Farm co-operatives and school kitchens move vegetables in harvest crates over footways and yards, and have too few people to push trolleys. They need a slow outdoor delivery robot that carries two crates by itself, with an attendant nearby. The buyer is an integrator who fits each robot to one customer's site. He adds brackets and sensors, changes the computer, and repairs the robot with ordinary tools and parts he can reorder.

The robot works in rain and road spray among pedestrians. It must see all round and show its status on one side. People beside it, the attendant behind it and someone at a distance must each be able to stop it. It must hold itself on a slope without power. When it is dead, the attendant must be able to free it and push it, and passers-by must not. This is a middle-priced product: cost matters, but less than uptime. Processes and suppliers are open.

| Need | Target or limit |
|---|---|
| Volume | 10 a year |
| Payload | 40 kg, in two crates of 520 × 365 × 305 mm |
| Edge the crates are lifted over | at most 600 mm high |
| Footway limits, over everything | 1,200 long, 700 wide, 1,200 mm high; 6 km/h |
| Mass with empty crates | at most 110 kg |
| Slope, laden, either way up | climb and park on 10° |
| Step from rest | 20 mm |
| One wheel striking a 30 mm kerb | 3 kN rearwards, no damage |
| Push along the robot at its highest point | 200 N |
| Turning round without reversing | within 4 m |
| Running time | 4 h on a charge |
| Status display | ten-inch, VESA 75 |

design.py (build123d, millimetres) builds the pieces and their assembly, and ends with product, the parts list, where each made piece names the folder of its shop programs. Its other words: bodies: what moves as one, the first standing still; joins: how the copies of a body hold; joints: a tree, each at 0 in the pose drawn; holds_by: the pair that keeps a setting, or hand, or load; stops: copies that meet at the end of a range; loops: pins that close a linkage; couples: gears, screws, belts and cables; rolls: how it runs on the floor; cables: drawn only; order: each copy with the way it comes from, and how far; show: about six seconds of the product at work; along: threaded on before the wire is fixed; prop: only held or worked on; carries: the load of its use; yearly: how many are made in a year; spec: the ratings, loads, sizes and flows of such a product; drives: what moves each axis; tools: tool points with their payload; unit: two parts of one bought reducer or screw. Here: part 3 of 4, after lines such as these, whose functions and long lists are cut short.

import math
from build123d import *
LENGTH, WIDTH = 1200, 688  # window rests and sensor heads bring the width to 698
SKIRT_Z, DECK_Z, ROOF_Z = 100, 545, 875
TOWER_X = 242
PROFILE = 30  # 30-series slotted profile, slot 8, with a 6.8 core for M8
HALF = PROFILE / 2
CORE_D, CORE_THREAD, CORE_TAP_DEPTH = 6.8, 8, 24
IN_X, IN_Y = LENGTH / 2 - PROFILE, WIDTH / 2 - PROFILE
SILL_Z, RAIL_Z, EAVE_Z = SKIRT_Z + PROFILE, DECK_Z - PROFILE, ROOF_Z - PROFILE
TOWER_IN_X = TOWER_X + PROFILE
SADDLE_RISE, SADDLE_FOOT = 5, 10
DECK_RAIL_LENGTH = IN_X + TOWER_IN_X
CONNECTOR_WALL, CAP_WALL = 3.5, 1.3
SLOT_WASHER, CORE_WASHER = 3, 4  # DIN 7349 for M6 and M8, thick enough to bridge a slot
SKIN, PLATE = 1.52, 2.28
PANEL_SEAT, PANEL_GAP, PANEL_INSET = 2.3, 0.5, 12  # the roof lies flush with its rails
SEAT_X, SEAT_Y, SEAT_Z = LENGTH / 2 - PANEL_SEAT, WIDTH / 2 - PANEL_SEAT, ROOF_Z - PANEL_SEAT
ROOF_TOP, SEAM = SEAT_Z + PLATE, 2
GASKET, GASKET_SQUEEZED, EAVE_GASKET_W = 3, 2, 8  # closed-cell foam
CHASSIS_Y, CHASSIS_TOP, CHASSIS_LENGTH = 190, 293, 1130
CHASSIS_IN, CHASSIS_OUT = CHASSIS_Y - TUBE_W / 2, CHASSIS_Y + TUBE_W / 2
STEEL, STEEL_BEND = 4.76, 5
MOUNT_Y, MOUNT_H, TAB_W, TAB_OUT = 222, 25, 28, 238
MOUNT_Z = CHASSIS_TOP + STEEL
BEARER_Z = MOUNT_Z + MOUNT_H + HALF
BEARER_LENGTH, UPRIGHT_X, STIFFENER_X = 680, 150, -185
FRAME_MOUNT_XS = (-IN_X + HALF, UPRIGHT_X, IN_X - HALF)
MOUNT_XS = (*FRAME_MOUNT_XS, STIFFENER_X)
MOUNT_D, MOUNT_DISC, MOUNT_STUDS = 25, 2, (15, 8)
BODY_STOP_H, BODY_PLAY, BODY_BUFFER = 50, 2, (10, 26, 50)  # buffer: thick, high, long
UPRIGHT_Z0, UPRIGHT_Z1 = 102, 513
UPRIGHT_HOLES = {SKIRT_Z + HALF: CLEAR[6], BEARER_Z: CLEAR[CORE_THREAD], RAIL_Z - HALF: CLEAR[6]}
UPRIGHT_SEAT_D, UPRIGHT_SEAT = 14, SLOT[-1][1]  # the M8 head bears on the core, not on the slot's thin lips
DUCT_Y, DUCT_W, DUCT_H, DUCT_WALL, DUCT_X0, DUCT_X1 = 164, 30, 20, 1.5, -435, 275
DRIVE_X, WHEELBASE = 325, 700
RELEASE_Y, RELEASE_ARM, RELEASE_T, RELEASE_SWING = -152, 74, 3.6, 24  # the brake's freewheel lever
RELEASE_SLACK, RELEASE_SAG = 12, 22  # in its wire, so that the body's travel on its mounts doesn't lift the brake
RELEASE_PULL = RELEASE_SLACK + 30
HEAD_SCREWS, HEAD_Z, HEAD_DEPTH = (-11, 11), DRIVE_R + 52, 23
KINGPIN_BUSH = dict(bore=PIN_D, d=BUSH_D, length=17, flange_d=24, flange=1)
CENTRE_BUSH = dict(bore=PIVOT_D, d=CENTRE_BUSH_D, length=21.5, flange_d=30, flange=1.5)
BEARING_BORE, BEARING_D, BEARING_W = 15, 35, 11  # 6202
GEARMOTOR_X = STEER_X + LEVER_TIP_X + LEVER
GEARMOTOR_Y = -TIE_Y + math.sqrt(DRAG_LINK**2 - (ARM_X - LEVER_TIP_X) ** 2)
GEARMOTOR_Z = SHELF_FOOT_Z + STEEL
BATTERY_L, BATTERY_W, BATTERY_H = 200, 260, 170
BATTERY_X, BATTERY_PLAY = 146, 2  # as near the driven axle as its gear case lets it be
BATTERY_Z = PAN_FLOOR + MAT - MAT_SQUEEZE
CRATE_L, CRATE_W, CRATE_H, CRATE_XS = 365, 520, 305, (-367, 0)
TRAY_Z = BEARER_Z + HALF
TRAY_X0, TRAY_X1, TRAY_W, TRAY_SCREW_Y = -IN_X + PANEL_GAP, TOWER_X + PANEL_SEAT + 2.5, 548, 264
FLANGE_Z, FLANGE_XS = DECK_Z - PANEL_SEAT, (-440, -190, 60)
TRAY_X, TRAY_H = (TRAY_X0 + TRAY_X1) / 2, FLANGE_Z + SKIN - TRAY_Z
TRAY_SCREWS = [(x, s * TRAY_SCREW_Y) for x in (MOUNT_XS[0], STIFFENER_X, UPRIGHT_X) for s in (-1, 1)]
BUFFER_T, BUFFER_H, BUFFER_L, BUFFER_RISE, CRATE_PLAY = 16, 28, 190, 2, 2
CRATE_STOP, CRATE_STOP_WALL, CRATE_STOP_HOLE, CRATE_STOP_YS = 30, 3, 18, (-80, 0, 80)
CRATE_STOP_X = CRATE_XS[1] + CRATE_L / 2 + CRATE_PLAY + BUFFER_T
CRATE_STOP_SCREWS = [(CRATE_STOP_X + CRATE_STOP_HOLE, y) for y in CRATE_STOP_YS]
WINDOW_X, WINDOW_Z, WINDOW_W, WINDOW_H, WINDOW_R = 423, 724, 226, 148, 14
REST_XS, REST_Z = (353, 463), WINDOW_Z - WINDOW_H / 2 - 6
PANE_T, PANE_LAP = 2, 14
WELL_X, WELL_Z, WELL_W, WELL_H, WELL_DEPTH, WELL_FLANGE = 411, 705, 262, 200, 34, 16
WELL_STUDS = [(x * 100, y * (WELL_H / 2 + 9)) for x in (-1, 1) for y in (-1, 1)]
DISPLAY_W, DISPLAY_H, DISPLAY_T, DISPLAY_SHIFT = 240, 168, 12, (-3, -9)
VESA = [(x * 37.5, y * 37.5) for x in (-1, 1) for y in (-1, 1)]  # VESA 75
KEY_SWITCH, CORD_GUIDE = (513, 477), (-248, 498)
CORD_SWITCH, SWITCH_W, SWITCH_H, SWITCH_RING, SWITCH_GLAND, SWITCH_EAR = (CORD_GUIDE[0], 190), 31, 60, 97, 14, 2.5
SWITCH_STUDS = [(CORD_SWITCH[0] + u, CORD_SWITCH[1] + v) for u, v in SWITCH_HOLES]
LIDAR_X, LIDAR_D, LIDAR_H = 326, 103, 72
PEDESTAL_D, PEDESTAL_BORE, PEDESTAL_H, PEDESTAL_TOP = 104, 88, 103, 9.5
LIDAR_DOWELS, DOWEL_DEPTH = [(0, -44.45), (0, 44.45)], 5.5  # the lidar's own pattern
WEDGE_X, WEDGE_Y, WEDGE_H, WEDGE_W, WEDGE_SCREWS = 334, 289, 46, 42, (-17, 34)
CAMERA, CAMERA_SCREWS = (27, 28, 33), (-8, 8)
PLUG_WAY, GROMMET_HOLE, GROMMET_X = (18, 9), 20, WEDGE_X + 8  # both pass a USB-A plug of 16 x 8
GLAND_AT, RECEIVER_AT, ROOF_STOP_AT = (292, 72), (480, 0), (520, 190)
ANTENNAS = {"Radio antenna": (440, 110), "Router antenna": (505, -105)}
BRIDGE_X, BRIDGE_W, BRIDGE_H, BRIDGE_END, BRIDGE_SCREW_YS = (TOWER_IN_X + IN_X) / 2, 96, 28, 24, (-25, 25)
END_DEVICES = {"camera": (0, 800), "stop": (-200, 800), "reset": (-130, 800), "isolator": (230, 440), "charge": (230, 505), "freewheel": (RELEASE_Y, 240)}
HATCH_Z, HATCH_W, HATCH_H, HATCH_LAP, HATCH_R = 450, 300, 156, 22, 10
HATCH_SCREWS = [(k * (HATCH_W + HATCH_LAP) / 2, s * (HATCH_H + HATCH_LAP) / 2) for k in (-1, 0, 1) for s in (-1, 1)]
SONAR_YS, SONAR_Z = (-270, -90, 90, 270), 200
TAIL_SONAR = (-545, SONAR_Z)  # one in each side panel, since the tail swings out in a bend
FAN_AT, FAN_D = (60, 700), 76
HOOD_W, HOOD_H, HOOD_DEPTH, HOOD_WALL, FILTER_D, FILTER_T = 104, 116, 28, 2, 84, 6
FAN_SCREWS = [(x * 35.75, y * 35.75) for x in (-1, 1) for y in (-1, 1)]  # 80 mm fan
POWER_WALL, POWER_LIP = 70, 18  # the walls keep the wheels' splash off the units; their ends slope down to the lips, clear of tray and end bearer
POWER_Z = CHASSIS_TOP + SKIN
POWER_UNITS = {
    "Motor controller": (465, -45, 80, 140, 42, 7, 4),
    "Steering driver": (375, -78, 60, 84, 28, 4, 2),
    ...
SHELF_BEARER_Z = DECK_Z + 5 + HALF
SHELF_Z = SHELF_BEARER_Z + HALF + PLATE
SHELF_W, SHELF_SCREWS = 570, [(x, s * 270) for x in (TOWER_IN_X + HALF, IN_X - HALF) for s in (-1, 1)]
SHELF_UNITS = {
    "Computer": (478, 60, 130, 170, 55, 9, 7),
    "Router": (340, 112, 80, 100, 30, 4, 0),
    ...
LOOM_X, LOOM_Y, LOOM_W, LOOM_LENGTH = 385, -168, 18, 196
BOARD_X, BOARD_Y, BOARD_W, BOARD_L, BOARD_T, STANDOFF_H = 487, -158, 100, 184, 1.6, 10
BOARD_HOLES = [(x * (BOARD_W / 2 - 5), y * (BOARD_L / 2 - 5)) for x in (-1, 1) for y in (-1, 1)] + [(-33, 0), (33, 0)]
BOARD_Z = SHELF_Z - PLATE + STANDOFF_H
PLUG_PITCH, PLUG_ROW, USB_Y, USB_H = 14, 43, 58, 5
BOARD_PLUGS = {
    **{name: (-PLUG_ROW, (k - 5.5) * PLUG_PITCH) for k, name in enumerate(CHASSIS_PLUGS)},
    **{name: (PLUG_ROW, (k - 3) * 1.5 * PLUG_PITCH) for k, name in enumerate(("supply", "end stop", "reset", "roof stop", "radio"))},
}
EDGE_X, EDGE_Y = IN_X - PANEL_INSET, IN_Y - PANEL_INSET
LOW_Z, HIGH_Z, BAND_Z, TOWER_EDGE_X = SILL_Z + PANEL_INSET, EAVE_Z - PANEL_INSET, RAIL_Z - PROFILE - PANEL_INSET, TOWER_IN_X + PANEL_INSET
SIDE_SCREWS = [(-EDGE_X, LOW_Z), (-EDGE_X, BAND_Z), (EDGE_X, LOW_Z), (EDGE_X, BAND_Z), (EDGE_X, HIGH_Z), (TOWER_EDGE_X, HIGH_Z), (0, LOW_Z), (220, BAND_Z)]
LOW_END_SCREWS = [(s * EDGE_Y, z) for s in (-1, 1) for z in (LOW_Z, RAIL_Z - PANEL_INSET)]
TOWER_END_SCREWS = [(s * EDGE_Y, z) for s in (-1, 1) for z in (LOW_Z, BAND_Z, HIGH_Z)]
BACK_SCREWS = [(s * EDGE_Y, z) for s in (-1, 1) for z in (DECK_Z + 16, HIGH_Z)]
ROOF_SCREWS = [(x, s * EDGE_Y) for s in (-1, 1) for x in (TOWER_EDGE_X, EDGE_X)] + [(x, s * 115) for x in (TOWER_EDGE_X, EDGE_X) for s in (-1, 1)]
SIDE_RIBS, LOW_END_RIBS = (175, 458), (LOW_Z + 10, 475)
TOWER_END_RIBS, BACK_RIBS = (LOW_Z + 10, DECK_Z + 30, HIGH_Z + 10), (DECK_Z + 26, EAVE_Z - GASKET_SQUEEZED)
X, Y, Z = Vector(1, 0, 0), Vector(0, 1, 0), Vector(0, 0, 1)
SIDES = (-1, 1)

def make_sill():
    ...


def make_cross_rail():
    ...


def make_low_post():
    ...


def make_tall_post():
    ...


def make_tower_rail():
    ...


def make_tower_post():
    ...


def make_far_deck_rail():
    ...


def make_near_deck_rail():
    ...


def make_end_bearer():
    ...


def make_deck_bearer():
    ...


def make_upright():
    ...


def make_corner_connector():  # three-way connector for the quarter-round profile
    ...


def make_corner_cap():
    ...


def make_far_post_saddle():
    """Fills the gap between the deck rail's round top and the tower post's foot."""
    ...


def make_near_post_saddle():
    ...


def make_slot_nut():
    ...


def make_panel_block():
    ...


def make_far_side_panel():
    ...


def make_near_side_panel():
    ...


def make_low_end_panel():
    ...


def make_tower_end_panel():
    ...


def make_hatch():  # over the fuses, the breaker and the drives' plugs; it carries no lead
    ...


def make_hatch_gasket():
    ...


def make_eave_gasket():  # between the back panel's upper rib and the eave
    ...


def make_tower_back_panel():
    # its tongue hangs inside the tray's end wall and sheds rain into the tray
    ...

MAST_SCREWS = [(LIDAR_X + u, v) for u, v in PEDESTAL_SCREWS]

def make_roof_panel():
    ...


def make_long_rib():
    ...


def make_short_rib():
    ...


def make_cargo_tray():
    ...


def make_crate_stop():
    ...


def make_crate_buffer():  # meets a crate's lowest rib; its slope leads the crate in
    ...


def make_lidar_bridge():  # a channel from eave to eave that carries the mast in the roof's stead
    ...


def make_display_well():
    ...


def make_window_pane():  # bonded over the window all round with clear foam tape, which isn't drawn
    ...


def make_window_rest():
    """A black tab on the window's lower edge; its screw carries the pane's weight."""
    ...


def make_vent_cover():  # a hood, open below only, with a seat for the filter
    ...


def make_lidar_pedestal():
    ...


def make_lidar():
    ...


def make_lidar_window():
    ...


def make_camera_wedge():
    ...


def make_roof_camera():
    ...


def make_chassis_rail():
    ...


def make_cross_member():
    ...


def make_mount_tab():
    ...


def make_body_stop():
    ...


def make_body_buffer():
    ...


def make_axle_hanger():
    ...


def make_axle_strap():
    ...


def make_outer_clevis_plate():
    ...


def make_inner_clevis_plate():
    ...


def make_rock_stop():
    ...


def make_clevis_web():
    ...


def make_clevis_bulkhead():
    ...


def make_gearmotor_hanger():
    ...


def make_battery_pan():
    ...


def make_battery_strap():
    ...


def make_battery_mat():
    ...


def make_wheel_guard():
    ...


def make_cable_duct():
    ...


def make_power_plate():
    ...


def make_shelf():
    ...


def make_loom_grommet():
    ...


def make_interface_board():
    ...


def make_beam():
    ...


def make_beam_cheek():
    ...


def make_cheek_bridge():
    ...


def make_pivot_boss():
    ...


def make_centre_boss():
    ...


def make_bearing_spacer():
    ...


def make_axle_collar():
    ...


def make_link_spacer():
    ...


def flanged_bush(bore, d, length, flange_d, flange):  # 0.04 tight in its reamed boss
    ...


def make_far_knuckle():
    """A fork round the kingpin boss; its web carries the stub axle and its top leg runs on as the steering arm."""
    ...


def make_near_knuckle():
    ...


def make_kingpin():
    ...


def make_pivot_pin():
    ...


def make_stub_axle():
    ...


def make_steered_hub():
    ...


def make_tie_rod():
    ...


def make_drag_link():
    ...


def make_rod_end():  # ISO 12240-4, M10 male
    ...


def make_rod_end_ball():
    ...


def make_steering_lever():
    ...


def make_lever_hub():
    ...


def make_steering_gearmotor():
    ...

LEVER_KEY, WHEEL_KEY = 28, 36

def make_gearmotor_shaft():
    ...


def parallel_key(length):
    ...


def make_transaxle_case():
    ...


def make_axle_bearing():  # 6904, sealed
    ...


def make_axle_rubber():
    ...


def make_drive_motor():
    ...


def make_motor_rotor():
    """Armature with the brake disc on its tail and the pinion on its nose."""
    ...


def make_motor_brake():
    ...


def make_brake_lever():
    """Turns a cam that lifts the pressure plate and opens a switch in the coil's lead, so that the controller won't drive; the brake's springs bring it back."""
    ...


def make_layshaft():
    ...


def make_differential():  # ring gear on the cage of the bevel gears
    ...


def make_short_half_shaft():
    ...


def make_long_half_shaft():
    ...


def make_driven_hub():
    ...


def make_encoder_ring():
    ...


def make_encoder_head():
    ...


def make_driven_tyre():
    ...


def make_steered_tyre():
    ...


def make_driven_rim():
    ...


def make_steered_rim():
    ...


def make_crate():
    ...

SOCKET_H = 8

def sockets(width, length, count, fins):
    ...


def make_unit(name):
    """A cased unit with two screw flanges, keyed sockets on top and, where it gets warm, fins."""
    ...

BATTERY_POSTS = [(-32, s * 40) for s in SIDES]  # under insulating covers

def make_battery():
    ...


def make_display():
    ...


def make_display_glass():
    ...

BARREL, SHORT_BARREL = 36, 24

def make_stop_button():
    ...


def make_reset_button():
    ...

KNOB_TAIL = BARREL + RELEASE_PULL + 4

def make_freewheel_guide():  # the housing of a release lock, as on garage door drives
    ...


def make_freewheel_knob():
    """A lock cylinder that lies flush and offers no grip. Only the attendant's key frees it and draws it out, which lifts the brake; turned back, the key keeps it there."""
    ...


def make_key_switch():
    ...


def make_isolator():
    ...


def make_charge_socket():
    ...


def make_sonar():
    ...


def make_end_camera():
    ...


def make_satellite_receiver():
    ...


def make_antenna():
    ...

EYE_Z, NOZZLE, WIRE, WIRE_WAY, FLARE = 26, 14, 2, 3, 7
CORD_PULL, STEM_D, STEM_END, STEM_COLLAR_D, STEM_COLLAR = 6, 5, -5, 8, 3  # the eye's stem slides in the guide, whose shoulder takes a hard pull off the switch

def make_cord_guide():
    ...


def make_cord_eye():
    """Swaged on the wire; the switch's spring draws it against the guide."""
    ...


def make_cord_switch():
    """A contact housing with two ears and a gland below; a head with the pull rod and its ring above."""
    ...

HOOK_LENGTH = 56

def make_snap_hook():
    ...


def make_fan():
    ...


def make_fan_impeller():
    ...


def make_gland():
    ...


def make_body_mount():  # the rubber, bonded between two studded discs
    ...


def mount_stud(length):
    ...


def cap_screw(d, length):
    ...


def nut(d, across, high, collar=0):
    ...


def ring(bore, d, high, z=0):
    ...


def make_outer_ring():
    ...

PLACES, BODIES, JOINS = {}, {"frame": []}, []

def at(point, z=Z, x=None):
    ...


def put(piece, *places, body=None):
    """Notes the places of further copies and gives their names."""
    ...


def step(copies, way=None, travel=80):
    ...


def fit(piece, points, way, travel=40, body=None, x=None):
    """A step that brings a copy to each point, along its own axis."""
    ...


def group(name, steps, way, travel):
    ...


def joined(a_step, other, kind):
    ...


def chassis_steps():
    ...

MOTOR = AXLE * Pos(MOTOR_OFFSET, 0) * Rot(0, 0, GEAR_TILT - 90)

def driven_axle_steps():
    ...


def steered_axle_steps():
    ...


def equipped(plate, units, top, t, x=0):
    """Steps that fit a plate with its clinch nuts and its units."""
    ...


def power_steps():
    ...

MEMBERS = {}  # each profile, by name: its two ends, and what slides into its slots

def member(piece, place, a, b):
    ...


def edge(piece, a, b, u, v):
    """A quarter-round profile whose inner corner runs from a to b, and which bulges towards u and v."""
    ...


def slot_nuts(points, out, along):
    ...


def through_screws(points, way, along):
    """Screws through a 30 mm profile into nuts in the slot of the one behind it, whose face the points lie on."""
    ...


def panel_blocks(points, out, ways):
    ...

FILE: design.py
def panel_screws(points, out, t=SKIN):
    return fit("Panel screw", [Vector(p) + out * t for p in points], out, 20)


SIDE_POINTS = {s: [(x, s * SEAT_Y, z) for x, z in SIDE_SCREWS] for s in SIDES}
LOW_END_POINTS, TOWER_END_POINTS = [(-SEAT_X, y, z) for y, z in LOW_END_SCREWS], [(SEAT_X, y, z) for y, z in TOWER_END_SCREWS]
BACK_POINTS, ROOF_POINTS = [(TOWER_X + PANEL_SEAT, y, z) for y, z in BACK_SCREWS], [(x, y, SEAT_Z) for x, y in ROOF_SCREWS]
FLANGE_POINTS = [(x, s * EDGE_Y, FLANGE_Z) for x in FLANGE_XS for s in SIDES]
BRIDGE_POINTS = [([Vector(x, y, EAVE_Z + HALF) for y in BRIDGE_SCREW_YS], way) for x, way in ((TOWER_IN_X, X), (IN_X, -X))]
CORNERS = {"low sill": (-IN_X, SILL_Z, -1, -1), "tower sill": (IN_X, SILL_Z, 1, -1), "deck": (-IN_X, RAIL_Z, -1, 1), "back eave": (TOWER_IN_X, EAVE_Z, -1, 1), "end eave": (IN_X, EAVE_Z, 1, 1)}


def corner_place(name, s):
    x, z, i, k = CORNERS[name]
    return at((x, s * IN_Y, z), Z * k, X * i if i * s * k > 0 else Y * s)


def body_frame_steps():
    cross = {name: edge("Cross rail", (x, -IN_Y, z), (x, IN_Y, z), X * i, Z * k) for name, (x, z, i, k) in CORNERS.items()}
    sill, low, tall, post, eave, deck, upright = ({} for _ in range(7))
    for s in SIDES:
        y, out = s * IN_Y, Y * s
        sill[s] = edge("Sill", (-IN_X, y, SILL_Z), (IN_X, y, SILL_Z), out, -Z)
        low[s] = edge("Low post", (-IN_X, y, SILL_Z), (-IN_X, y, RAIL_Z), -X, out)
        tall[s] = edge("Tall post", (IN_X, y, SILL_Z), (IN_X, y, EAVE_Z), X, out)
        post[s] = edge("Tower post", (TOWER_IN_X, y, DECK_Z + SADDLE_RISE), (TOWER_IN_X, y, EAVE_Z), -X, out)
        eave[s] = edge("Tower rail", (TOWER_IN_X, y, EAVE_Z), (IN_X, y, EAVE_Z), out, Z)
        axis = Vector(0, y + s * HALF, RAIL_Z - HALF)
        deck[s] = member("Near deck rail" if s < 0 else "Far deck rail", at((-IN_X, y, RAIL_Z), X * s, out), axis - X * IN_X, axis + X * TOWER_IN_X)
        foot = Vector(UPRIGHT_X, y - s * HALF, UPRIGHT_Z0)
        upright[s] = member("Upright", at(foot, Z, out), foot, foot + Z * (UPRIGHT_Z1 - UPRIGHT_Z0))
    laps = [(-IN_X, BEARER_Z, X), (IN_X, BEARER_Z, -X), (TOWER_IN_X, SHELF_BEARER_Z, X), (IN_X, SHELF_BEARER_Z, -X)]
    bearers = [member("End bearer", at(a := Vector(x, -BEARER_LENGTH / 2, z) + way * HALF, Y), a, a + Y * BEARER_LENGTH) for x, z, way in laps]
    middle, stiffener = (member("Deck bearer", at(a := Vector(x, PROFILE - IN_Y, BEARER_Z), Y), a, a + Y * 2 * (IN_Y - PROFILE)) for x in (UPRIGHT_X, STIFFENER_X))

    for s in SIDES:
        panel_blocks(SIDE_POINTS[s], Y * s, [-X, -X, X, X, X, -X, -Z, Z])
    for points, out in ((LOW_END_POINTS, -X), (TOWER_END_POINTS, X), (BACK_POINTS, -X), (ROOF_POINTS, Z), (FLANGE_POINTS, Z)):
        panel_blocks(points, out, [Z if points is BACK_POINTS and p[2] == HIGH_Z else Y * math.copysign(1, p[1]) if abs(p[1]) == EDGE_Y else X if p[0] == EDGE_X else -X for p in points])
    slot_nuts([(x, y, TRAY_Z) for x, y in TRAY_SCREWS] + [(x, y, SHELF_Z - PLATE) for x, y in SHELF_SCREWS], Z, Y)
    slot_nuts([(x, s * MOUNT_Y, BEARER_Z - HALF) for x in MOUNT_XS for s in SIDES], -Z, Y)
    for points, way in BRIDGE_POINTS:
        slot_nuts(points, way, Y)
    lap_screws = [through_screws([(x, s * (IN_Y + HALF), z) for s in SIDES], way, Z) for x, z, way in laps]
    upright_screws = {s: [{"put": a["put"], "path": [[0, -s * 60, 0], [0, 0, rise]]} for z, rise in ((min(UPRIGHT_HOLES), -100), (max(UPRIGHT_HOLES), 150))
                          for a in through_screws([(UPRIGHT_X, s * IN_Y, z)], Y * -s, X)] for s in SIDES}

    loaded = [{"group": f"loaded {name}", "steps": [step([name]), step(inside, (b - a).normalized(), (b - a).length + 20)]} for name, (a, b, inside) in MEMBERS.items() if inside]

    def ready(*names):
        return [f"@loaded {name}" if MEMBERS[name][2] else name for name in names]

    connectors = {(name, s): put("Corner connector", corner_place(name, s))[0] for name in CORNERS for s in SIDES}

    def corner_way(name, s, axis):
        _, _, i, k = CORNERS[name]
        return {"x": X * i, "y": Y * s, "z": Z * k}[axis]

    def corner_screws(names, s, axis):
        def head(name):
            x, z, i, k = CORNERS[name]
            return Vector(x, s * IN_Y, z) + Vector(i, s, k) * HALF + corner_way(name, s, axis) * (CONNECTOR_WALL - HALF)
        return [fit("Corner screw", [head(name)], corner_way(name, s, axis)) for name in names]

    def corner(name, s, axis):
        return [step([connectors[name, s]], corner_way(name, s, axis), 40), *corner_screws([name], s, axis)]

    def mounts(xs):
        feet = [Vector(x, s * MOUNT_Y, MOUNT_Z) for x in xs for s in SIDES]
        return [step(put("Body mount", at(p)) + put("Lower mount stud", at(p)) + put("Upper mount stud", at(p + Z * MOUNT_H, -Z)), -Z, 30) for p in feet]

    # A profile meets a connector's lugs end on: each side is built first, and the two close on the cross rails.
    sides = []
    for s, side in zip(SIDES, ("near", "far")):
        foot = Vector(TOWER_IN_X - HALF, s * (IN_Y + HALF), RAIL_Z - PROFILE)
        top = [step(ready(deck[s])), *corner("deck", s, "x"), joined(fit("Slot cover", [(TOWER_IN_X - DECK_RAIL_LENGTH / 2, s * WIDTH / 2, RAIL_Z - HALF)], Y * s), deck[s], "snap"),
               step(put(f"{side.title()} post saddle", Pos(TOWER_IN_X, s * IN_Y, RAIL_Z)), Z), step(ready(post[s]), Z), fit("Core washer", [foot], -Z, 20), fit("Post screw", [foot - Z * CORE_WASHER], -Z, 100),
               *corner("back eave", s, "z"), step(ready(eave[s]), X), *corner_screws(["back eave"], s, "x"), *corner("end eave", s, "x")]
        sides += [{"group": f"{side} top", "steps": top}, {"group": f"{side} frame", "steps": [
            step(ready(sill[s])), *corner("low sill", s, "x"), *corner("tower sill", s, "x"), step(ready(low[s], tall[s]), Z), *corner_screws(["low sill", "tower sill"], s, "z"),
            step([f"@{side} top"], Z), *corner_screws(["deck", "end eave"], s, "z")]}]
    h_frame = [step(ready(middle))]
    for s in SIDES:
        h_frame += [step(ready(upright[s]), Y * s), fit("Upright screw", [(UPRIGHT_X, s * (IN_Y - UPRIGHT_SEAT), BEARER_Z)], Y * s, 60),
                    joined(fit("End cap", [MEMBERS[upright[s]][0]], -Z, 20), upright[s], "press")]
    buffers = [joined(step(put("Body buffer", *(at(Vector(x, s * CHASSIS_Y, z) + way * (PROFILE + BODY_BUFFER[0] / 2), Y) for s in SIDES)), way, 30), bearer, "glue")
               for bearer, (x, z, way) in zip(bearers, laps) if z == BEARER_Z]
    steps = [
        step(["@near frame"]), step(ready(*cross.values()), Y), *corner_screws(CORNERS, -1, "y"), step(["@H frame"], Y), *upright_screws[-1],
        step(["@far frame"], Y), *corner_screws(CORNERS, 1, "y"), *upright_screws[1],
        *(a for bearer, (_, _, way), fixing in zip(bearers, laps, lap_screws) for a in (step(ready(bearer), way, 40), *fixing)), *buffers, *mounts(FRAME_MOUNT_XS)]
    mounted = [step(ready(stiffener)), *mounts([STIFFENER_X])]
    caps = []
    for (name, s), connector in connectors.items():
        _, _, i, k = CORNERS[name]
        caps.append(joined(step(put("Corner cap", corner_place(name, s)), Vector(i, s, k).normalized(), 40), connector, "snap"))
    return [*loaded, *sides, {"group": "H frame", "steps": h_frame}, *group("body frame", steps, Z, 300), *group("middle bearer", mounted, Z, 260),
            fit("Lock nut M6", [(x, s * MOUNT_Y, CHASSIS_TOP) for x in MOUNT_XS for s in SIDES], -Z, 25), *caps]

def tray_steps():
    floor = TRAY_Z + SKIN
    tray = put("Cargo tray", Pos(TRAY_X, 0, TRAY_Z))
    stop = put("Crate stop", at((CRATE_STOP_X, 0, floor), -Y))
    steps = [step(tray), joined(fit("Clinch nut M4", [(*p, TRAY_Z) for p in CRATE_STOP_SCREWS], -Z, 10), tray[0], "press"),
             step(stop, Z, 220), panel_screws([(*p, floor) for p in CRATE_STOP_SCREWS], Z, CRATE_STOP_WALL),
             *(joined(step(put("Crate buffer", at((x, 0, floor + BUFFER_RISE), way.cross(Z), way)), Z, 220), wall[0], "glue") for x, way, wall in ((TRAY_X0 + SKIN, X, tray), (CRATE_STOP_X, -X, stop)))]
    return [{"group": "tray", "steps": steps}, {"put": ["@tray"], "path": [[0, 0, 220], [-900, 0, 0]]},
            fit("Tray screw", [(x, y, floor) for x, y in TRAY_SCREWS], Z), panel_screws(FLANGE_POINTS, Z)]


def shelf_steps():
    steps = equipped("Shelf", SHELF_UNITS, SHELF_Z, PLATE)
    posts = [(BOARD_X + u, BOARD_Y + v) for u, v in BOARD_HOLES]
    steps[2:2] = [joined(step(put("Standoff", *(Pos(x, y, SHELF_Z - PLATE) for x, y in posts)), -Z, 15), "Shelf-1", "press"),
                  joined(fit("Loom grommet", [(LOOM_X, LOOM_Y, SHELF_Z - PLATE)], Z, 10), "Shelf-1", "snap"),
                  fit("Interface board", [(BOARD_X, BOARD_Y, BOARD_Z)], Z), fit("Board screw", [(x, y, BOARD_Z + BOARD_T) for x, y in posts], Z)]
    return [{"group": "shelf", "steps": steps}, {"put": ["@shelf"], "path": [[0, 0, 20], [360, 0, 0]]}, fit("Tray screw", [(x, y, SHELF_Z) for x, y in SHELF_SCREWS], Z)]


def ribs(piece, skin, face, inward, heights):
    """Bonds angles to a skin, whose inner face passes through the point face."""
    return joined(step(put(piece, *(at(face + Z * z, Z.cross(inward), inward) for z in heights)), inward, 30), skin, "glue")


def devices(piece, points, out, t=SKIN):
    """Panel devices with their nuts; the points lie on the panel's inner face."""
    return [fit(piece, [Vector(p) + out * t for p in points], out, 50), fit("Panel nut", points, -out, 45)]


GUIDE_FACE = Vector(-SEAT_X - SKIN, *CORD_GUIDE)
HOOK_TOP = GUIDE_FACE - Vector(EYE_Z, 0, 3.1)
DISPLAY = at((WELL_X + DISPLAY_SHIFT[0], WELL_DEPTH - SEAT_Y - SKIN, WELL_Z + DISPLAY_SHIFT[1]), -Y)
LIDAR_Z = ROOF_TOP + PEDESTAL_H
BRIDGE_Z = SEAT_Z - SKIN
FREEWHEEL = at((SEAT_X + SKIN, *END_DEVICES["freewheel"]), X)


def sealed(piece, place, skin):
    return joined({"put": put(piece, place), "in_place": "poured"}, skin, "glue")


def panel_steps():
    near_place, far_place, end_place = at((0, -SEAT_Y, 0), -Y), at((0, SEAT_Y + SKIN, 0), -Y), at((SEAT_X, 0, 0), X)
    near = put("Near side panel", near_place)
    studs = [Vector(WELL_X + u, -SEAT_Y, WELL_Z + v) for u, v in WELL_STUDS]
    well = [step(put("Display well", at((WELL_X, WELL_DEPTH - SEAT_Y, WELL_Z), -Y))), step(put("Display", DISPLAY) + put("Display glass", DISPLAY), -Y, 50),
            fit("Unit screw", [(DISPLAY * Pos(u, v, -SKIN)).position for u, v in VESA], Y)]
    near_steps = [
        step(near), ribs("Long rib", near[0], -Y * SEAT_Y, Y, SIDE_RIBS), joined(step(put("Well stud", *(at(p - Y * SKIN, Y) for p in studs)), -Y, 15), near[0], "press"),
        joined(fit("Window pane", [(WINDOW_X, -SEAT_Y - SKIN, WINDOW_Z)], -Y), near[0], "glue"),
        fit("Window rest", [(x, -SEAT_Y - SKIN - PANE_T, REST_Z) for x in REST_XS], -Y), fit("Rest screw", [(x, -SEAT_Y, REST_Z) for x in REST_XS], Y, 12),
        step(["@display"], Y, 20), fit("Lock nut M4", [p + Y * SKIN for p in studs], Y, 20),
        *devices("Key switch", [(KEY_SWITCH[0], -SEAT_Y, KEY_SWITCH[1])], -Y),
        *devices("Sonar", [(TAIL_SONAR[0], -SEAT_Y, TAIL_SONAR[1])], -Y)]

    low = put("Low end panel", at((-SEAT_X - SKIN, 0, 0), X))
    guide = devices("Cord guide", [GUIDE_FACE + X * SKIN], -X)
    guide[0]["put"] += put("Cord eye", at(GUIDE_FACE, -X), body="cord eye") + put("Snap hook", at(HOOK_TOP, Z, Y), body="cord eye")
    low_steps = [
        step(low), ribs("Short rib", low[0], -X * SEAT_X, X, LOW_END_RIBS), *guide,
        joined(step(put("Switch stud", *(at((-SEAT_X - SKIN, *p), X) for p in SWITCH_STUDS)), -X, 15), low[0], "press"),
        fit("Cord switch", [(-SEAT_X, *CORD_SWITCH)], X), fit("Lock nut M4", [(SWITCH_EAR - SEAT_X, *p) for p in SWITCH_STUDS], X, 20)]
    far_steps = [step(put("Far side panel", far_place)), ribs("Long rib", "Far side panel-1", Y * SEAT_Y, -Y, SIDE_RIBS),
                 *devices("Sonar", [(TAIL_SONAR[0], SEAT_Y, TAIL_SONAR[1])], Y)]

    fan, hatch = Vector(SEAT_X, *FAN_AT), Vector(SEAT_X + SKIN, 0, HATCH_Z)
    hatch_points = [Vector(SEAT_X, u, HATCH_Z + v) for u, v in HATCH_SCREWS]
    controls = (("End camera", "camera"), ("Stop button", "stop"), ("Reset button", "reset"), ("Isolator", "isolator"), ("Charge socket", "charge"))
    end_steps = [step(put("Tower end panel", end_place)), joined(fit("Clinch nut M4", hatch_points, -X, 10), "Tower end panel-1", "press"),
                 ribs("Short rib", "Tower end panel-1", X * SEAT_X, -X, TOWER_END_RIBS), *devices("Sonar", [(SEAT_X, y, SONAR_Z) for y in SONAR_YS], X),
                 *(a for piece, key in controls for a in devices(piece, [(SEAT_X, *END_DEVICES[key])], X)),
                 step(put("Freewheel guide", FREEWHEEL) + put("Freewheel knob", FREEWHEEL, body="freewheel knob"), X, 100), fit("Panel nut", [FREEWHEEL.position - X * SKIN], -X, 100),
                 step(put("Fan", at(fan, -X)) + put("Fan impeller", at(fan, -X)), -X), fit("Fan filter", [fan + X * SKIN], X), fit("Vent cover", [fan + X * SKIN], X),
                 fit("Fan screw", [fan + Vector(SKIN + HOOD_DEPTH, u, v) for u, v in FAN_SCREWS], X, 50),
                 fit("Fan guard", [fan - X * 25], -X), fit("Tapping screw", [fan + Vector(-27, u, v) for u, v in FAN_SCREWS], -X)]
    hatch_steps = [step(put("Hatch", at(hatch + X * GASKET_SQUEEZED, X))), joined(step(put("Hatch gasket", at(hatch + X * GASKET_SQUEEZED, -X)), -X, 20), "Hatch-1", "glue")]

    lidar = Pos(LIDAR_X, 0, LIDAR_Z)
    mast = [step(put("Lidar pedestal", Pos(LIDAR_X, 0, ROOF_TOP))), joined(fit("Dowel", [(LIDAR_X + u, v, LIDAR_Z - 5) for u, v in LIDAR_DOWELS], Z), "Lidar pedestal-1", "press"),
            step(put("Lidar", lidar) + put("Lidar window", lidar), Z), fit("Lidar screw", [(LIDAR_X, 0, LIDAR_Z - PEDESTAL_TOP)], -Z, 120)]
    roof_steps = [step(put("Roof panel", Pos(0, 0, SEAT_Z))), joined(fit("Lead grommet", [(GROMMET_X, s * WEDGE_Y, SEAT_Z) for s in SIDES], Z, 10), "Roof panel-1", "snap"),
                  fit("Cable gland", [(*GLAND_AT, ROOF_TOP)], Z), fit("Gland nut", [(*GLAND_AT, SEAT_Z)], -Z), fit("Lidar bridge", [(BRIDGE_X, 0, SEAT_Z)], -Z),
                  step(["@lidar"], Z), fit("Pedestal screw", [(*p, BRIDGE_Z) for p in MAST_SCREWS], -Z),
                  *devices("Satellite receiver", [(*RECEIVER_AT, BRIDGE_Z)], Z, PLATE + SKIN), *devices("Stop button", [(*ROOF_STOP_AT, SEAT_Z)], Z, PLATE),
                  *(a for piece, p in ANTENNAS.items() for a in devices(piece, [(*p, SEAT_Z)], Z, PLATE))]
    cameras = []
    for s, side in zip(SIDES, ("near", "far")):
        foot = Vector(WEDGE_X, s * WEDGE_Y, ROOF_TOP)
        cameras.append({"group": f"{side} camera", "steps": [step(put("Camera wedge", Pos(foot))), fit("Roof camera", [foot + Z * WEDGE_H], Z), fit("Camera screw", [foot + Vector(0, v, WEDGE_H - 4) for v in CAMERA_SCREWS], -Z, 60)]})
        roof_steps += [step([f"@{side} camera"], Z), fit("Wedge screw", [foot + Vector(u, 0, -PLATE) for u in WEDGE_SCREWS], -Z)]
    return [
        {"group": "display", "steps": well}, *group("near side", near_steps, -Y, 60), panel_screws(SIDE_POINTS[-1], -Y),
        *group("low end", low_steps, -X, 40), panel_screws(LOW_END_POINTS, -X), *group("tower end", end_steps, X, 90), panel_screws(TOWER_END_POINTS, X),
        {"group": "lidar", "steps": mast}, *cameras, *group("roof", roof_steps, Z, 60), panel_screws(ROOF_POINTS, Z, PLATE),
        *({"put": put("Tray screw", *(at(p + way * SKIN, way) for p in points)), "path": [list(way * 20), [0, 0, -60], [0, 420, 0]]} for points, way in BRIDGE_POINTS),
        *group("far side", far_steps, Y, 40), panel_screws(SIDE_POINTS[1], Y),
        sealed("Roof seam", Pos(0, 0, SEAT_Z), "Roof panel-1"), sealed("End seam", end_place, "Tower end panel-1"),
        sealed("Side seam", near_place, near[0]), sealed("Side seam", far_place, "Far side panel-1"),
        *group("hatch", hatch_steps, X, 40), panel_screws(hatch_points, X, 2 * SKIN + GASKET_SQUEEZED)]


def back_panel_steps():
    copy = put("Tower back panel", at((TOWER_X + PANEL_SEAT - SKIN, 0, 0), X))
    angles = ribs("Short rib", copy[0], X * (TOWER_X + PANEL_SEAT), X, BACK_RIBS)
    steps = [step(copy), angles, joined(fit("Eave gasket", [(TOWER_X + PANEL_SEAT + EAVE_GASKET_W / 2, 0, BACK_RIBS[-1])], Z, 20), angles["put"][-1], "glue")]
    return [{"group": "tower back", "steps": steps}, {"put": ["@tower back"], "path": [[-40, 0, 0], [0, 0, 360]]}, panel_screws(BACK_POINTS, -X)]


# Screws without a lock nut go in with thread-locker, which isn't drawn
# Torques: wheel, stub axle and pivot nuts 50 N m, kingpin nuts 30, corner and upright screws 15, post screws 6, which load a saddle with 6 MPa.
# Service: the hatch frees fuses and breaker, the tower's back panel the computer and the board, and the tray under it battery and steering;
# for a tyre, the cart is jacked under a chassis rail: the driven axle drops out on four screws, the steered one on its pin and the drag link's screw.
ORDER = chassis_steps() + driven_axle_steps() + steered_axle_steps() + power_steps()
ORDER += body_frame_steps() + shelf_steps() + tray_steps() + back_panel_steps() + panel_steps()
ORDER.append(joined(fit("Crate", [(x, 0, TRAY_Z + SKIN) for x in CRATE_XS], Z, 220), "Cargo tray-1", "rests"))


def lead(d, finish, *corners):
    """A cable along straight runs through the corners, which it rounds at 3.3 diameters."""
    points = [Vector(c) for c in corners]
    ways = [(b - a).normalized() for a, b in zip(points, points[1:])]
    through = [(points[0], ways[0])]
    for p, a, b in zip(points[1:], ways, ways[1:]):
        reach = 3.3 * d * math.tan(math.radians(a.get_angle(b)) / 2)
        through += [(p - a * reach, a), (p + b * reach, b)]
    through.append((points[-1], ways[-1]))
    return {"d": d, "finish": finish, "through": [["frame", [round(c, 1) for c in p], [round(c, 3) for c in way]] for p, way in through]}


def socket(unit, k, z):
    """The way out of a unit's socket, straight up to the height z."""
    x, y, width, length, high, count, fins = {**POWER_UNITS, **SHELF_UNITS}[unit]
    u, v = sockets(width, length, count, fins)[k]
    return [(x + u, y + v, (POWER_Z if unit in POWER_UNITS else SHELF_Z) + high + SOCKET_H), (x + u, y + v, z)]


def plug(name, z):
    u, v = BOARD_PLUGS[name]
    return [(BOARD_X + u, BOARD_Y + v, BOARD_Z + BOARD_T), (BOARD_X + u, BOARD_Y + v, z)]


def riser(name, z):
    """From the height z up through the shelf's slot and over into a plug of the interface board."""
    y, top = BOARD_Y + BOARD_PLUGS[name][1], BOARD_Z + 45
    return [(LOOM_X, y, z), (LOOM_X, y, top), *plug(name, top)[::-1]]


def patch(d, finish, a, b, z):
    return lead(d, finish, *socket(*a, z), *socket(*b, z)[::-1])


def end_device(key, shift=0, x=525):
    y, z = END_DEVICES[key]
    return [(SEAT_X + SKIN - BARREL, y + shift, z), (x, y + shift, z)]


def wheel_lead(s, z):
    y, x = s * (CHASSIS_OUT + STEEL + HEAD_DEPTH / 2), DRIVE_X + 88
    return [(DRIVE_X, y, HEAD_Z + 8), (DRIVE_X, y, 228), (x, y, 228), (x, s * DUCT_Y, 228), (x, s * DUCT_Y, z)]


def battery_lead(k, y, z):
    """From a post's cover along the battery's top and over the power plate's lip; it rises only when well past the tray."""
    u, v = BATTERY_POSTS[k]
    post, over = BATTERY_Z + BATTERY_H + 10, CHASSIS_TOP + POWER_LIP + 12
    return [(BATTERY_X + u + 10, v, post), (150, v, post), (205, y, post), (238, y, over), (262, y, over), (262 + z - over, y, z)]


def motor_lead(u, y, rise, low, x, z):
    return [(MOTOR.position.X + u, y, MOTOR.position.Z + rise), (MOTOR.position.X + u, y, low), (x, -DUCT_Y, low), (x, -DUCT_Y, z)]


def roof_lead(d, point, z, unit, k, low):
    return lead(d, BLACK, (*point, ROOF_TOP - 20), (*point, z), *socket(unit, k, low)[::-1])


RED, BLACK, GREY, BLUE, YELLOW = "red rubber", "black rubber", "grey rubber", "blue rubber", "yellow rubber"
HEAVY, MEDIUM, LIGHT, COAX = 7.5, 5, 4, 3  # 10 mm2 single core; 2 x 1.5 mm2 or a network lead; 2.5 mm2 single core or a thin multi-core; RG 174
DUCT_RUN = CHASSIS_TOP + 10
SONAR_X, TAIL_Y, CORD_X = SEAT_X + SKIN - 24, SEAT_Y + SKIN - 24, SWITCH_W / 2 - SEAT_X
KNOB_END, RELEASE_TIP = FREEWHEEL.position - X * KNOB_TAIL, (MOTOR * Pos(RELEASE_ARM, 0, RELEASE_Y)).position + X * 7
SWITCH_FOOT, KEY_Y = CORD_SWITCH[1] - SWITCH_GLAND, BARREL - SEAT_Y - SKIN
LIDAR_PORT = Vector(LIDAR_X, 0, LIDAR_Z + 8) + Vector(GLAND_AT[0] - LIDAR_X, GLAND_AT[1], 0).normalized() * (LIDAR_D / 2 + 4)
USB_PORT = Vector(BOARD_X + BOARD_W / 2 - 1, BOARD_Y + USB_Y, BOARD_Z + BOARD_T + USB_H)
CORD = [HOOK_TOP - Z * (HOOK_LENGTH + 2), HOOK_TOP - Z * (HOOK_LENGTH + 15), *((x, CORD_GUIDE[0], z) for x, z in ((-690, 356), (-727, 305), (-770, 246), (-835, 178), (-918, 131), (-990, 124)))]

# Rails: battery 25.6 V, 70 A fuse -> isolator -> fuse block; its minus goes straight to the block's negative bus.
#   Charging 29 V, 10 A: socket -> 15 A fuse -> the main fuse's stud, ahead of the isolator, so the cart charges switched off. The third pin blocks the motor controller.
#   Drive rail 25.6 V, 35 A, 64 A peak: fuse block -> 40 A thermal breaker -> contactor -> motor controller, and 5 A fuse -> steering driver.
#   A lead with two 2 A fuses brings both sides of the contactor to the interface board, which precharges the rail and sees a welded contact or a tripped breaker.
#   The brake's coil and the precharge both lie behind the breaker: when it trips, the brake falls.
#   Tower rail 12 V, 12 A: fuse block (10 A) -> converter -> terminal block -> computer, router, lidar, radio stop, fan, interface board.
#   The key switch's second contact turns the converter on; with the key at off, both rails are dead and the converter's standby takes 2 mA. The key can be drawn at on too, as it would stand beyond the width limit.
#   5 V: from the interface board to the encoders; by USB from the computer to cameras, display, inertial unit and receiver.
# Drive motor (29 A, limited to 56 A, folded back to 29 as it warms): both leads straight to the motor controller; commanded by the interface board, and that by USB from the computer.
# Brake (0.4 A): motor controller -> a contact of the run relay on the interface board -> coil.
# Steering motor (3 A, limited to 8 A): steering driver, commanded by the interface board, which reads its encoder and its current.
# Both wheel encoders and the chain of six ultrasonic sensors: interface board. Lidar: its interface -> router -> computer.
# Router and radio stop: each a coaxial lead to its antenna on the roof.
# Stop loop 12 V, 0.4 A: end stop, roof stop, radio stop, pull cord and key switch in series feed the latch relay, the run relay and the contactor's coil.
#   Opening it, or a silent controller, opens contactor and brake coil and grounds the throttle, until the reset button is pressed.
# Each lead ends in a plug or lug, sealed below the shelf, and is tied to the ducts and bearers; ties and service loops aren't drawn
CABLES = [
    lead(HEAVY, RED, *battery_lead(1, 40, 354), *socket("Main fuse", 0, 354)[::-1]),
    lead(HEAVY, BLACK, *battery_lead(0, 0, 362), *socket("Fuse block", 0, 362)[::-1]),
    lead(HEAVY, RED, *socket("Main fuse", 1, 440), *end_device("isolator", 5, 330)[::-1]),
    lead(HEAVY, RED, *socket("Fuse block", 6, 440), *end_device("isolator", -5, 490)[::-1]),
    patch(HEAVY, RED, ("Fuse block", 5), ("Motor breaker", 0), 362),
    patch(HEAVY, RED, ("Motor breaker", 1), ("Contactor", 3), 384),
    patch(HEAVY, RED, ("Contactor", 0), ("Motor controller", 6), 388),
    patch(HEAVY, BLACK, ("Fuse block", 1), ("Motor controller", 5), 376),
    lead(HEAVY, RED, *socket("Contactor", 1, 418), *socket("Steering fuse", 1, 418)[::-1]),
    patch(LIGHT, RED, ("Steering fuse", 0), ("Steering driver", 2), 400),
    patch(LIGHT, BLACK, ("Fuse block", 2), ("Steering driver", 3), 390),
    patch(MEDIUM, BLACK, ("Fuse block", 3), ("Converter", 1), 374),
    patch(HEAVY, RED, ("Main fuse", 2), ("Charge fuse", 0), 356),
    lead(LIGHT, RED, *end_device("charge", 6, 515), (340, 190, 470), *socket("Charge fuse", 1, 420)[::-1]),
    lead(LIGHT, BLACK, *end_device("charge"), *socket("Fuse block", 4, 455)[::-1]),
    lead(LIGHT, GREY, *end_device("charge", -6, 535), (520, 60, 440), *socket("Motor controller", 4, 402)[::-1]),
    lead(HEAVY, RED, *motor_lead(-7, -70, 52, 262, 440, 412), *socket("Motor controller", 1, 412)[::-1]),
    lead(HEAVY, BLACK, *motor_lead(7, -70, 52, 262, 458, 385), *socket("Motor controller", 0, 385)[::-1]),
    lead(MEDIUM, BLACK, (GEARMOTOR_X + 14, GEARMOTOR_Y - 60, GEARMOTOR_Z + 67), (GEARMOTOR_X + 14, GEARMOTOR_Y - 60, 336), (-300, 174, 336), (-235, 174, DUCT_RUN), (300, 174, DUCT_RUN), (300, 174, 392), (300, -88.5, 392), *socket("Steering driver", 1, 392)[::-1]),
    lead(MEDIUM, BLACK, *socket("Converter", 0, 400), (LOOM_X, -250, 480), (LOOM_X, -250, 650), *socket("Terminal block", 0, 650)[::-1]),
    # signals of the chassis
    lead(LIGHT, GREY, (GEARMOTOR_X, GEARMOTOR_Y, GEARMOTOR_Z + 77), (GEARMOTOR_X, GEARMOTOR_Y, 320), (-300, -157, 320), (-245, -157, DUCT_RUN), (335, -157, DUCT_RUN), (335, -157, 380), *riser("steer angle", 450)),
    lead(LIGHT, YELLOW, (CORD_X, CORD_SWITCH[0], SWITCH_FOOT), (CORD_X, CORD_SWITCH[0], SWITCH_FOOT - 15), (CORD_X, -171, SWITCH_FOOT - 15), (CORD_X, -171, DUCT_RUN), (365, -171, DUCT_RUN), (365, -171, 370), *riser("cord", 440)),
    lead(LIGHT, GREY, *wheel_lead(-1, 390), *riser("near wheel", 460)),
    lead(LIGHT, GREY, *wheel_lead(1, 490), *riser("far wheel", 520)),
    lead(LIGHT, GREY, *socket("Steering driver", 0, 420), *riser("steer command", 470)),
    lead(LIGHT, GREY, *socket("Motor controller", 2, 445), *riser("drive command", 475)),
    lead(LIGHT, BLACK, *socket("Motor controller", 3, 460), *riser("brake in", 485)),
    lead(LIGHT, BLACK, *motor_lead(0, -122, 46, 276, 395, 380), *riser("brake out", 440)),
    lead(LIGHT, YELLOW, *socket("Contactor", 4, 500), *riser("coil", 545)),
    lead(LIGHT, RED, *socket("Contactor", 2, 465), *riser("drive rail", 500)),
    lead(LIGHT, YELLOW, (KEY_SWITCH[0] + 4, KEY_Y, KEY_SWITCH[1]), (KEY_SWITCH[0] + 4, BOARD_Y + BOARD_PLUGS["key"][1], KEY_SWITCH[1]), *riser("key", KEY_SWITCH[1])),
    lead(LIGHT, GREY, (KEY_SWITCH[0] - 4, KEY_Y, KEY_SWITCH[1]), (KEY_SWITCH[0] - 4, KEY_Y + 25, KEY_SWITCH[1]), (330, KEY_Y + 25, KEY_SWITCH[1]), *socket("Converter", 2, 440)[::-1]),
    lead(LIGHT, GREY, (SONAR_X, SONAR_YS[0] - 5, SONAR_Z), (515, SONAR_YS[0] - 5, SONAR_Z), (515, SONAR_YS[0] - 5, 420), (450, -151, 480), *riser("sonar", 500)),
    *(lead(LIGHT, GREY, (SONAR_X, a + 5, SONAR_Z), (550, a + 5, SONAR_Z), (550, b - 5, SONAR_Z), (SONAR_X, b - 5, SONAR_Z)) for a, b in zip(SONAR_YS, SONAR_YS[1:])),
    # on through the far duct to the tail's far side, then under the chassis rails to its near side
    lead(LIGHT, GREY, (SONAR_X, SONAR_YS[-1] + 5, SONAR_Z), (495, SONAR_YS[-1] + 5, SONAR_Z), (495, SONAR_YS[-1] + 5, DUCT_RUN), (460, 157, DUCT_RUN), (-460, 157, DUCT_RUN), (-460, 295, DUCT_RUN),
         *((TAIL_SONAR[0] + 5, y, z) for y, z in ((295, DUCT_RUN), (295, SONAR_Z), (TAIL_Y, SONAR_Z)))),
    lead(LIGHT, GREY, *((TAIL_SONAR[0] - 5, y, z) for y, z in ((TAIL_Y, SONAR_Z), (295, SONAR_Z), (295, 245), (-295, 245), (-295, SONAR_Z), (-TAIL_Y, SONAR_Z)))),
    # tower supply
    lead(LIGHT, RED, *socket("Terminal block", 1, 664), *plug("supply", 664)[::-1]),
    lead(LIGHT, RED, *socket("Terminal block", 2, 745), (505, FAN_AT[0], 745), (545, FAN_AT[0], 766), (SEAT_X - 15, FAN_AT[0], 766), (SEAT_X - 15, FAN_AT[0], FAN_AT[1] + 46)),
    patch(LIGHT, RED, ("Terminal block", 3), ("Radio stop", 0), 724),
    patch(MEDIUM, RED, ("Terminal block", 4), ("Computer", 0), 672),
    patch(LIGHT, RED, ("Terminal block", 5), ("Lidar interface", 1), 684),
    patch(LIGHT, RED, ("Terminal block", 6), ("Router", 0), 650),
    # tower signals
    *(lead(LIGHT, YELLOW, *end_device(key, x=546), *plug(name, 730)[::-1]) for key, name in (("stop", "end stop"), ("reset", "reset"))),
    lead(LIGHT, YELLOW, (*ROOF_STOP_AT, ROOF_TOP - BARREL), (*ROOF_STOP_AT, 775), *plug("roof stop", 775)[::-1]),
    lead(LIGHT, YELLOW, *socket("Radio stop", 1, 736), *plug("radio", 736)[::-1]),
    lead(LIGHT, BLACK, USB_PORT, USB_PORT + X * 28, (USB_PORT.X + 28, USB_PORT.Y, 686), *socket("Computer", 3, 686)[::-1]),
    patch(LIGHT, GREY, ("Inertial unit", 0), ("Computer", 5), 668),
    patch(MEDIUM, BLUE, ("Router", 1), ("Computer", 7), 670),
    patch(MEDIUM, BLUE, ("Router", 3), ("Lidar interface", 0), 648),
    lead(LIGHT, BLACK, (DISPLAY * Pos(0, 0, -8)).position, (DISPLAY * Pos(0, 0, -60)).position, *socket("Computer", 1, 696)[::-1]),
    lead(LIGHT, BLACK, *end_device("camera", x=500), *socket("Computer", 6, 790)[::-1]),
    roof_lead(LIGHT, RECEIVER_AT, 815, "Computer", 4, 760),
    roof_lead(COAX, ANTENNAS["Radio antenna"], 820, "Radio stop", 2, 750),
    roof_lead(COAX, ANTENNAS["Router antenna"], 825, "Router", 2, 800),
    *(lead(LIGHT, BLACK, (WEDGE_X, s * WEDGE_Y, ROOF_TOP + WEDGE_H), (WEDGE_X, s * WEDGE_Y, ROOF_TOP + 34), (GROMMET_X, s * WEDGE_Y, ROOF_TOP + 14), (GROMMET_X, s * WEDGE_Y, 825), *socket("Computer", k, 780)[::-1]) for s, k in zip(SIDES, (2, 8))),
    lead(6, GREY, LIDAR_PORT, (*GLAND_AT, LIDAR_PORT.Z), (*GLAND_AT, 800), *socket("Lidar interface", 2, 720)[::-1]),
    # the freewheel wire, hanging with its slack
    {"d": WIRE, "finish": "steel", "through": [
        ["freewheel knob", list(KNOB_END), list(-X)], ["freewheel knob", list((KNOB_END + RELEASE_TIP) / 2 - Z * RELEASE_SAG), list(-X)], ["brake lever", list(RELEASE_TIP), list(-X)]]},
    # the wire from the cord's eye to its switch
    lead(WIRE, "steel", GUIDE_FACE - X * STEM_END, GUIDE_FACE + X * (SHORT_BARREL + 2), (CORD_X, CORD_SWITCH[0], CORD_SWITCH[1] + SWITCH_RING + 8)),
    # the attendant's pull cord, and its strap
    lead(9, BLACK, *CORD[:4]),
    lead(LIGHT, BLACK, *CORD[3:]),
]


def copies(piece, shape):
    return [place * shape for place in PLACES[piece]]


def made(material, finish, *names):
    return {name: {"folder": name.lower().replace(" ", "_"), "material": material, "finish": finish} for name in names}


def thread(d, pitch, a, b, male=False):
    return {"male": male, "d": d, "pitch": pitch, "from": list(a), "to": list(b)}


def hinge(name, on, moves, point, axis, **more):
    return {"name": name, "type": "hinge", "on": on, "moves": moves, "at": list(point), "axis": list(axis), **more}


TRANSAXLE = "scooter transaxle: motor 24 V 550 W, brake 4 N m with freewheel lever, 30:1 gearbox with differential"
GEARMOTOR = "servo actuator: worm gear motor 24 V 60 W, 300:1, slip clutch set to 60 N m, absolute position output"
MOUNT = "bonded vibration mount 25 x 25 with two M6 studs"
RELEASE_LOCK = f"keyed release lock with flush pull-out cylinder and wire, {RELEASE_PULL} mm stroke, M22"
PULL_EYE = "pull eye with snap hook on a 2 mm wire, in a flared M22 deck bush"
DISPLAY_UNIT = "10 inch status display, USB-C 6 W, VESA 75"

if __name__ == "__main__":
    assembly = Compound(children=[
        *copies("Sill", make_sill()),  # Sill
        *copies("Cross rail", make_cross_rail()),  # Cross rail
        *copies("Low post", make_low_post()),  # Low post
        *copies("Tall post", make_tall_post()),  # Tall post
        *copies("Tower rail", make_tower_rail()),  # Tower rail
        *copies("Tower post", make_tower_post()),  # Tower post
        *copies("Near deck rail", make_near_deck_rail()),  # Near deck rail
        *copies("Far deck rail", make_far_deck_rail()),  # Far deck rail
        *copies("End bearer", make_end_bearer()),  # End bearer
        *copies("Deck bearer", make_deck_bearer()),  # Deck bearer
        *copies("Upright", make_upright()),  # Upright
        *copies("Corner cap", make_corner_cap()),  # Corner cap
        *copies("Near post saddle", make_near_post_saddle()),  # Near post saddle
        *copies("Far post saddle", make_far_post_saddle()),  # Far post saddle
        *copies("Window rest", make_window_rest()),  # Window rest
        *copies("Vent cover", make_vent_cover()),  # Vent cover
        *copies("Camera wedge", make_camera_wedge()),  # Camera wedge
        *copies("Near side panel", make_near_side_panel()),  # Near side panel
        *copies("Far side panel", make_far_side_panel()),  # Far side panel
        *copies("Low end panel", make_low_end_panel()),  # Low end panel
        *copies("Tower end panel", make_tower_end_panel()),  # Tower end panel
        *copies("Tower back panel", make_tower_back_panel()),  # Tower back panel
        *copies("Roof panel", make_roof_panel()),  # Roof panel
        *copies("Cargo tray", make_cargo_tray()),  # Cargo tray
        *copies("Display well", make_display_well()),  # Display well
        *copies("Wheel guard", make_wheel_guard()),  # Wheel guard
        *copies("Power plate", make_power_plate()),  # Power plate
        *copies("Shelf", make_shelf()),  # Shelf
        *copies("Lidar pedestal", make_lidar_pedestal()),  # Lidar pedestal
        *copies("Chassis rail", make_chassis_rail()),  # Chassis rail
        *copies("Cross member", make_cross_member()),  # Cross member
        *copies("Mount tab", make_mount_tab()),  # Mount tab
        *copies("Body stop", make_body_stop()),  # Body stop
        *copies("Body buffer", make_body_buffer()),  # Body buffer
        *copies("Axle hanger", make_axle_hanger()),  # Axle hanger
        *copies("Outer clevis plate", make_outer_clevis_plate()),  # Outer clevis plate
        *copies("Inner clevis plate", make_inner_clevis_plate()),  # Inner clevis plate
        *copies("Rock stop", make_rock_stop()),  # Rock stop
        *copies("Gearmotor hanger", make_gearmotor_hanger()),  # Gearmotor hanger
        *copies("Battery pan", make_battery_pan()),  # Battery pan
        *copies("Beam", make_beam()),  # Beam
        *copies("Beam cheek", make_beam_cheek()),  # Beam cheek
        *copies("Cheek bridge", make_cheek_bridge()),  # Cheek bridge
        *copies("Centre boss", make_centre_boss()),  # Centre boss
        *copies("Pivot boss", make_pivot_boss()),  # Pivot boss
        *copies("Axle strap", make_axle_strap()),  # Axle strap
        *copies("Battery strap", make_battery_strap()),  # Battery strap
        *copies("Near knuckle", make_near_knuckle()),  # Near knuckle
        *copies("Far knuckle", make_far_knuckle()),  # Far knuckle
        *copies("Tie rod", make_tie_rod()),  # Tie rod
        *copies("Drag link", make_drag_link()),  # Drag link
        *copies("Steering lever", make_steering_lever()),  # Steering lever
        *copies("Lever hub", make_lever_hub()),  # Lever hub
        *copies("Bearing spacer", make_bearing_spacer()),  # Bearing spacer
        *copies("Axle collar", make_axle_collar()),  # Axle collar
        *copies("Link spacer", make_link_spacer()),  # Link spacer
        *copies("Kingpin", make_kingpin()),  # Kingpin
        *copies("Pivot pin", make_pivot_pin()),  # Pivot pin
        *copies("Stub axle", make_stub_axle()),  # Stub axle
        *copies("Steered hub", make_steered_hub()),  # Steered hub
        *copies("Driven hub", make_driven_hub()),  # Driven hub
        *copies("Battery mat", make_battery_mat()),  # Battery mat
        *copies("Long rib", make_long_rib()),  # Long rib
        *copies("Short rib", make_short_rib()),  # Short rib
        *copies("Cable duct", make_cable_duct()),  # Cable duct
        *copies("Clevis web", make_clevis_web()),  # Clevis web
        *copies("Clevis bulkhead", make_clevis_bulkhead()),  # Clevis bulkhead
        *copies("Hatch", make_hatch()),  # Hatch
        *copies("Hatch gasket", make_hatch_gasket()),  # Hatch gasket
        *copies("Eave gasket", make_eave_gasket()),  # Eave gasket
        *copies("Window pane", make_window_pane()),  # Window pane
        *copies("Lidar bridge", make_lidar_bridge()),  # Lidar bridge
        *copies("Crate stop", make_crate_stop()),  # Crate stop
        *copies("Crate buffer", make_crate_buffer()),  # Crate buffer
        *copies("Interface board", make_interface_board()),  # Interface board
        *copies("Crate", make_crate()),  # Crate
        *copies("Corner connector", make_corner_connector()),  # Corner connector
        *copies("Panel block", make_panel_block()),  # Panel block
        *copies("Slot nut", make_slot_nut()),  # Slot nut
        *copies("Body mount", make_body_mount()),  # Body mount
        *copies("Lower mount stud", mount_stud(MOUNT_STUDS[0])),  # Lower mount stud
        *copies("Upper mount stud", mount_stud(MOUNT_STUDS[1])),  # Upper mount stud
        *copies("Transaxle case", make_transaxle_case()),  # Transaxle case
        *copies("Drive motor", make_drive_motor()),  # Drive motor
        *copies("Motor rotor", make_motor_rotor()),  # Motor rotor
        *copies("Motor brake", make_motor_brake()),  # Motor brake
        *copies("Brake lever", make_brake_lever()),  # Brake lever
        *copies("Layshaft", make_layshaft()),  # Layshaft
        *copies("Differential", make_differential()),  # Differential
        *copies("Long half shaft", make_long_half_shaft()),  # Long half shaft
        *copies("Short half shaft", make_short_half_shaft()),  # Short half shaft
        *copies("Axle bearing", make_axle_bearing()),  # Axle bearing
        *copies("Axle rubber", make_axle_rubber()),  # Axle rubber
        *copies("Wheel key", parallel_key(WHEEL_KEY)),  # Wheel key
        *copies("Lever key", parallel_key(LEVER_KEY)),  # Lever key
        *copies("Encoder ring", make_encoder_ring()),  # Encoder ring
        *copies("Encoder head", make_encoder_head()),  # Encoder head
        *copies("Driven rim", make_driven_rim()),  # Driven rim
        *copies("Driven tyre", make_driven_tyre()),  # Driven tyre
        *copies("Steered rim", make_steered_rim()),  # Steered rim
        *copies("Steered tyre", make_steered_tyre()),  # Steered tyre
        *copies("Bearing inner ring", ring(BEARING_BORE, 21.4, BEARING_W)),  # Bearing inner ring
        *copies("Bearing outer ring", make_outer_ring()),  # Bearing outer ring

        *copies("Flanged bush", flanged_bush(**KINGPIN_BUSH)),  # Flanged bush
        *copies("Centre bush", flanged_bush(**CENTRE_BUSH)),  # Centre bush
        *copies("Rod end", make_rod_end()),  # Rod end
        *copies("Rod end ball", make_rod_end_ball()),  # Rod end ball
        *copies("Steering gearmotor", make_steering_gearmotor()),  # Steering gearmotor
        *copies("Gearmotor shaft", make_gearmotor_shaft()),  # Gearmotor shaft
        *copies("Battery", make_battery()),  # Battery
        *copies("Motor controller", make_unit("Motor controller")),  # Motor controller
        *copies("Steering driver", make_unit("Steering driver")),  # Steering driver
        *copies("Converter", make_unit("Converter")),  # Converter
        *copies("Contactor", make_unit("Contactor")),  # Contactor
        *copies("Fuse block", make_unit("Fuse block")),  # Fuse block
        *copies("Steering fuse", make_unit("Steering fuse")),  # Steering fuse
        *copies("Main fuse", make_unit("Main fuse")),  # Main fuse
        *copies("Charge fuse", make_unit("Charge fuse")),  # Charge fuse
        *copies("Motor breaker", make_unit("Motor breaker")),  # Motor breaker
        *copies("Computer", make_unit("Computer")),  # Computer
        *copies("Router", make_unit("Router")),  # Router
        *copies("Lidar interface", make_unit("Lidar interface")),  # Lidar interface
        *copies("Radio stop", make_unit("Radio stop")),  # Radio stop
        *copies("Terminal block", make_unit("Terminal block")),  # Terminal block
        *copies("Inertial unit", make_unit("Inertial unit")),  # Inertial unit
        *copies("Lidar", make_lidar()),  # Lidar
        *copies("Lidar window", make_lidar_window()),  # Lidar window
        *copies("Roof camera", make_roof_camera()),  # Roof camera
        *copies("Display", make_display()),  # Display
        *copies("Display glass", make_display_glass()),  # Display glass
        *copies("Stop button", make_stop_button()),  # Stop button
        *copies("Reset button", make_reset_button()),  # Reset button
        *copies("Freewheel guide", make_freewheel_guide()),  # Freewheel guide
        *copies("Freewheel knob", make_freewheel_knob()),  # Freewheel knob
        *copies("Key switch", make_key_switch()),  # Key switch
        *copies("Isolator", make_isolator()),  # Isolator
        *copies("Charge socket", make_charge_socket()),  # Charge socket
        *copies("Sonar", make_sonar()),  # Sonar
        *copies("End camera", make_end_camera()),  # End camera
        *copies("Satellite receiver", make_satellite_receiver()),  # Satellite receiver
        *copies("Radio antenna", make_antenna()),  # Radio antenna
        *copies("Router antenna", make_antenna()),  # Router antenna
        *copies("Cord switch", make_cord_switch()),  # Cord switch
        *copies("Cord guide", make_cord_guide()),  # Cord guide
        *copies("Cord eye", make_cord_eye()),  # Cord eye
        *copies("Snap hook", make_snap_hook()),  # Snap hook
        *copies("Fan", make_fan()),  # Fan
        *copies("Fan impeller", make_fan_impeller()),  # Fan impeller
        *copies("Loom grommet", make_loom_grommet()),  # Loom grommet
        *copies("Cable gland", make_gland()),  # Cable gland
        *copies("Gland nut", nut(16, 20, 4)),  # Gland nut
        *copies("Panel nut", nut(22, 27, 5)),  # Panel nut
        *copies("Bearer screw", cap_screw(6, 40)),  # Bearer screw
        *copies("Upright screw", cap_screw(CORE_THREAD, 40)),  # Upright screw
        *copies("Post screw", cap_screw(CORE_THREAD, 90)),  # Post screw
        *copies("Wheel screw", cap_screw(8, 16)),  # Wheel screw
        *copies("Strap screw", cap_screw(8, 20)),  # Strap screw
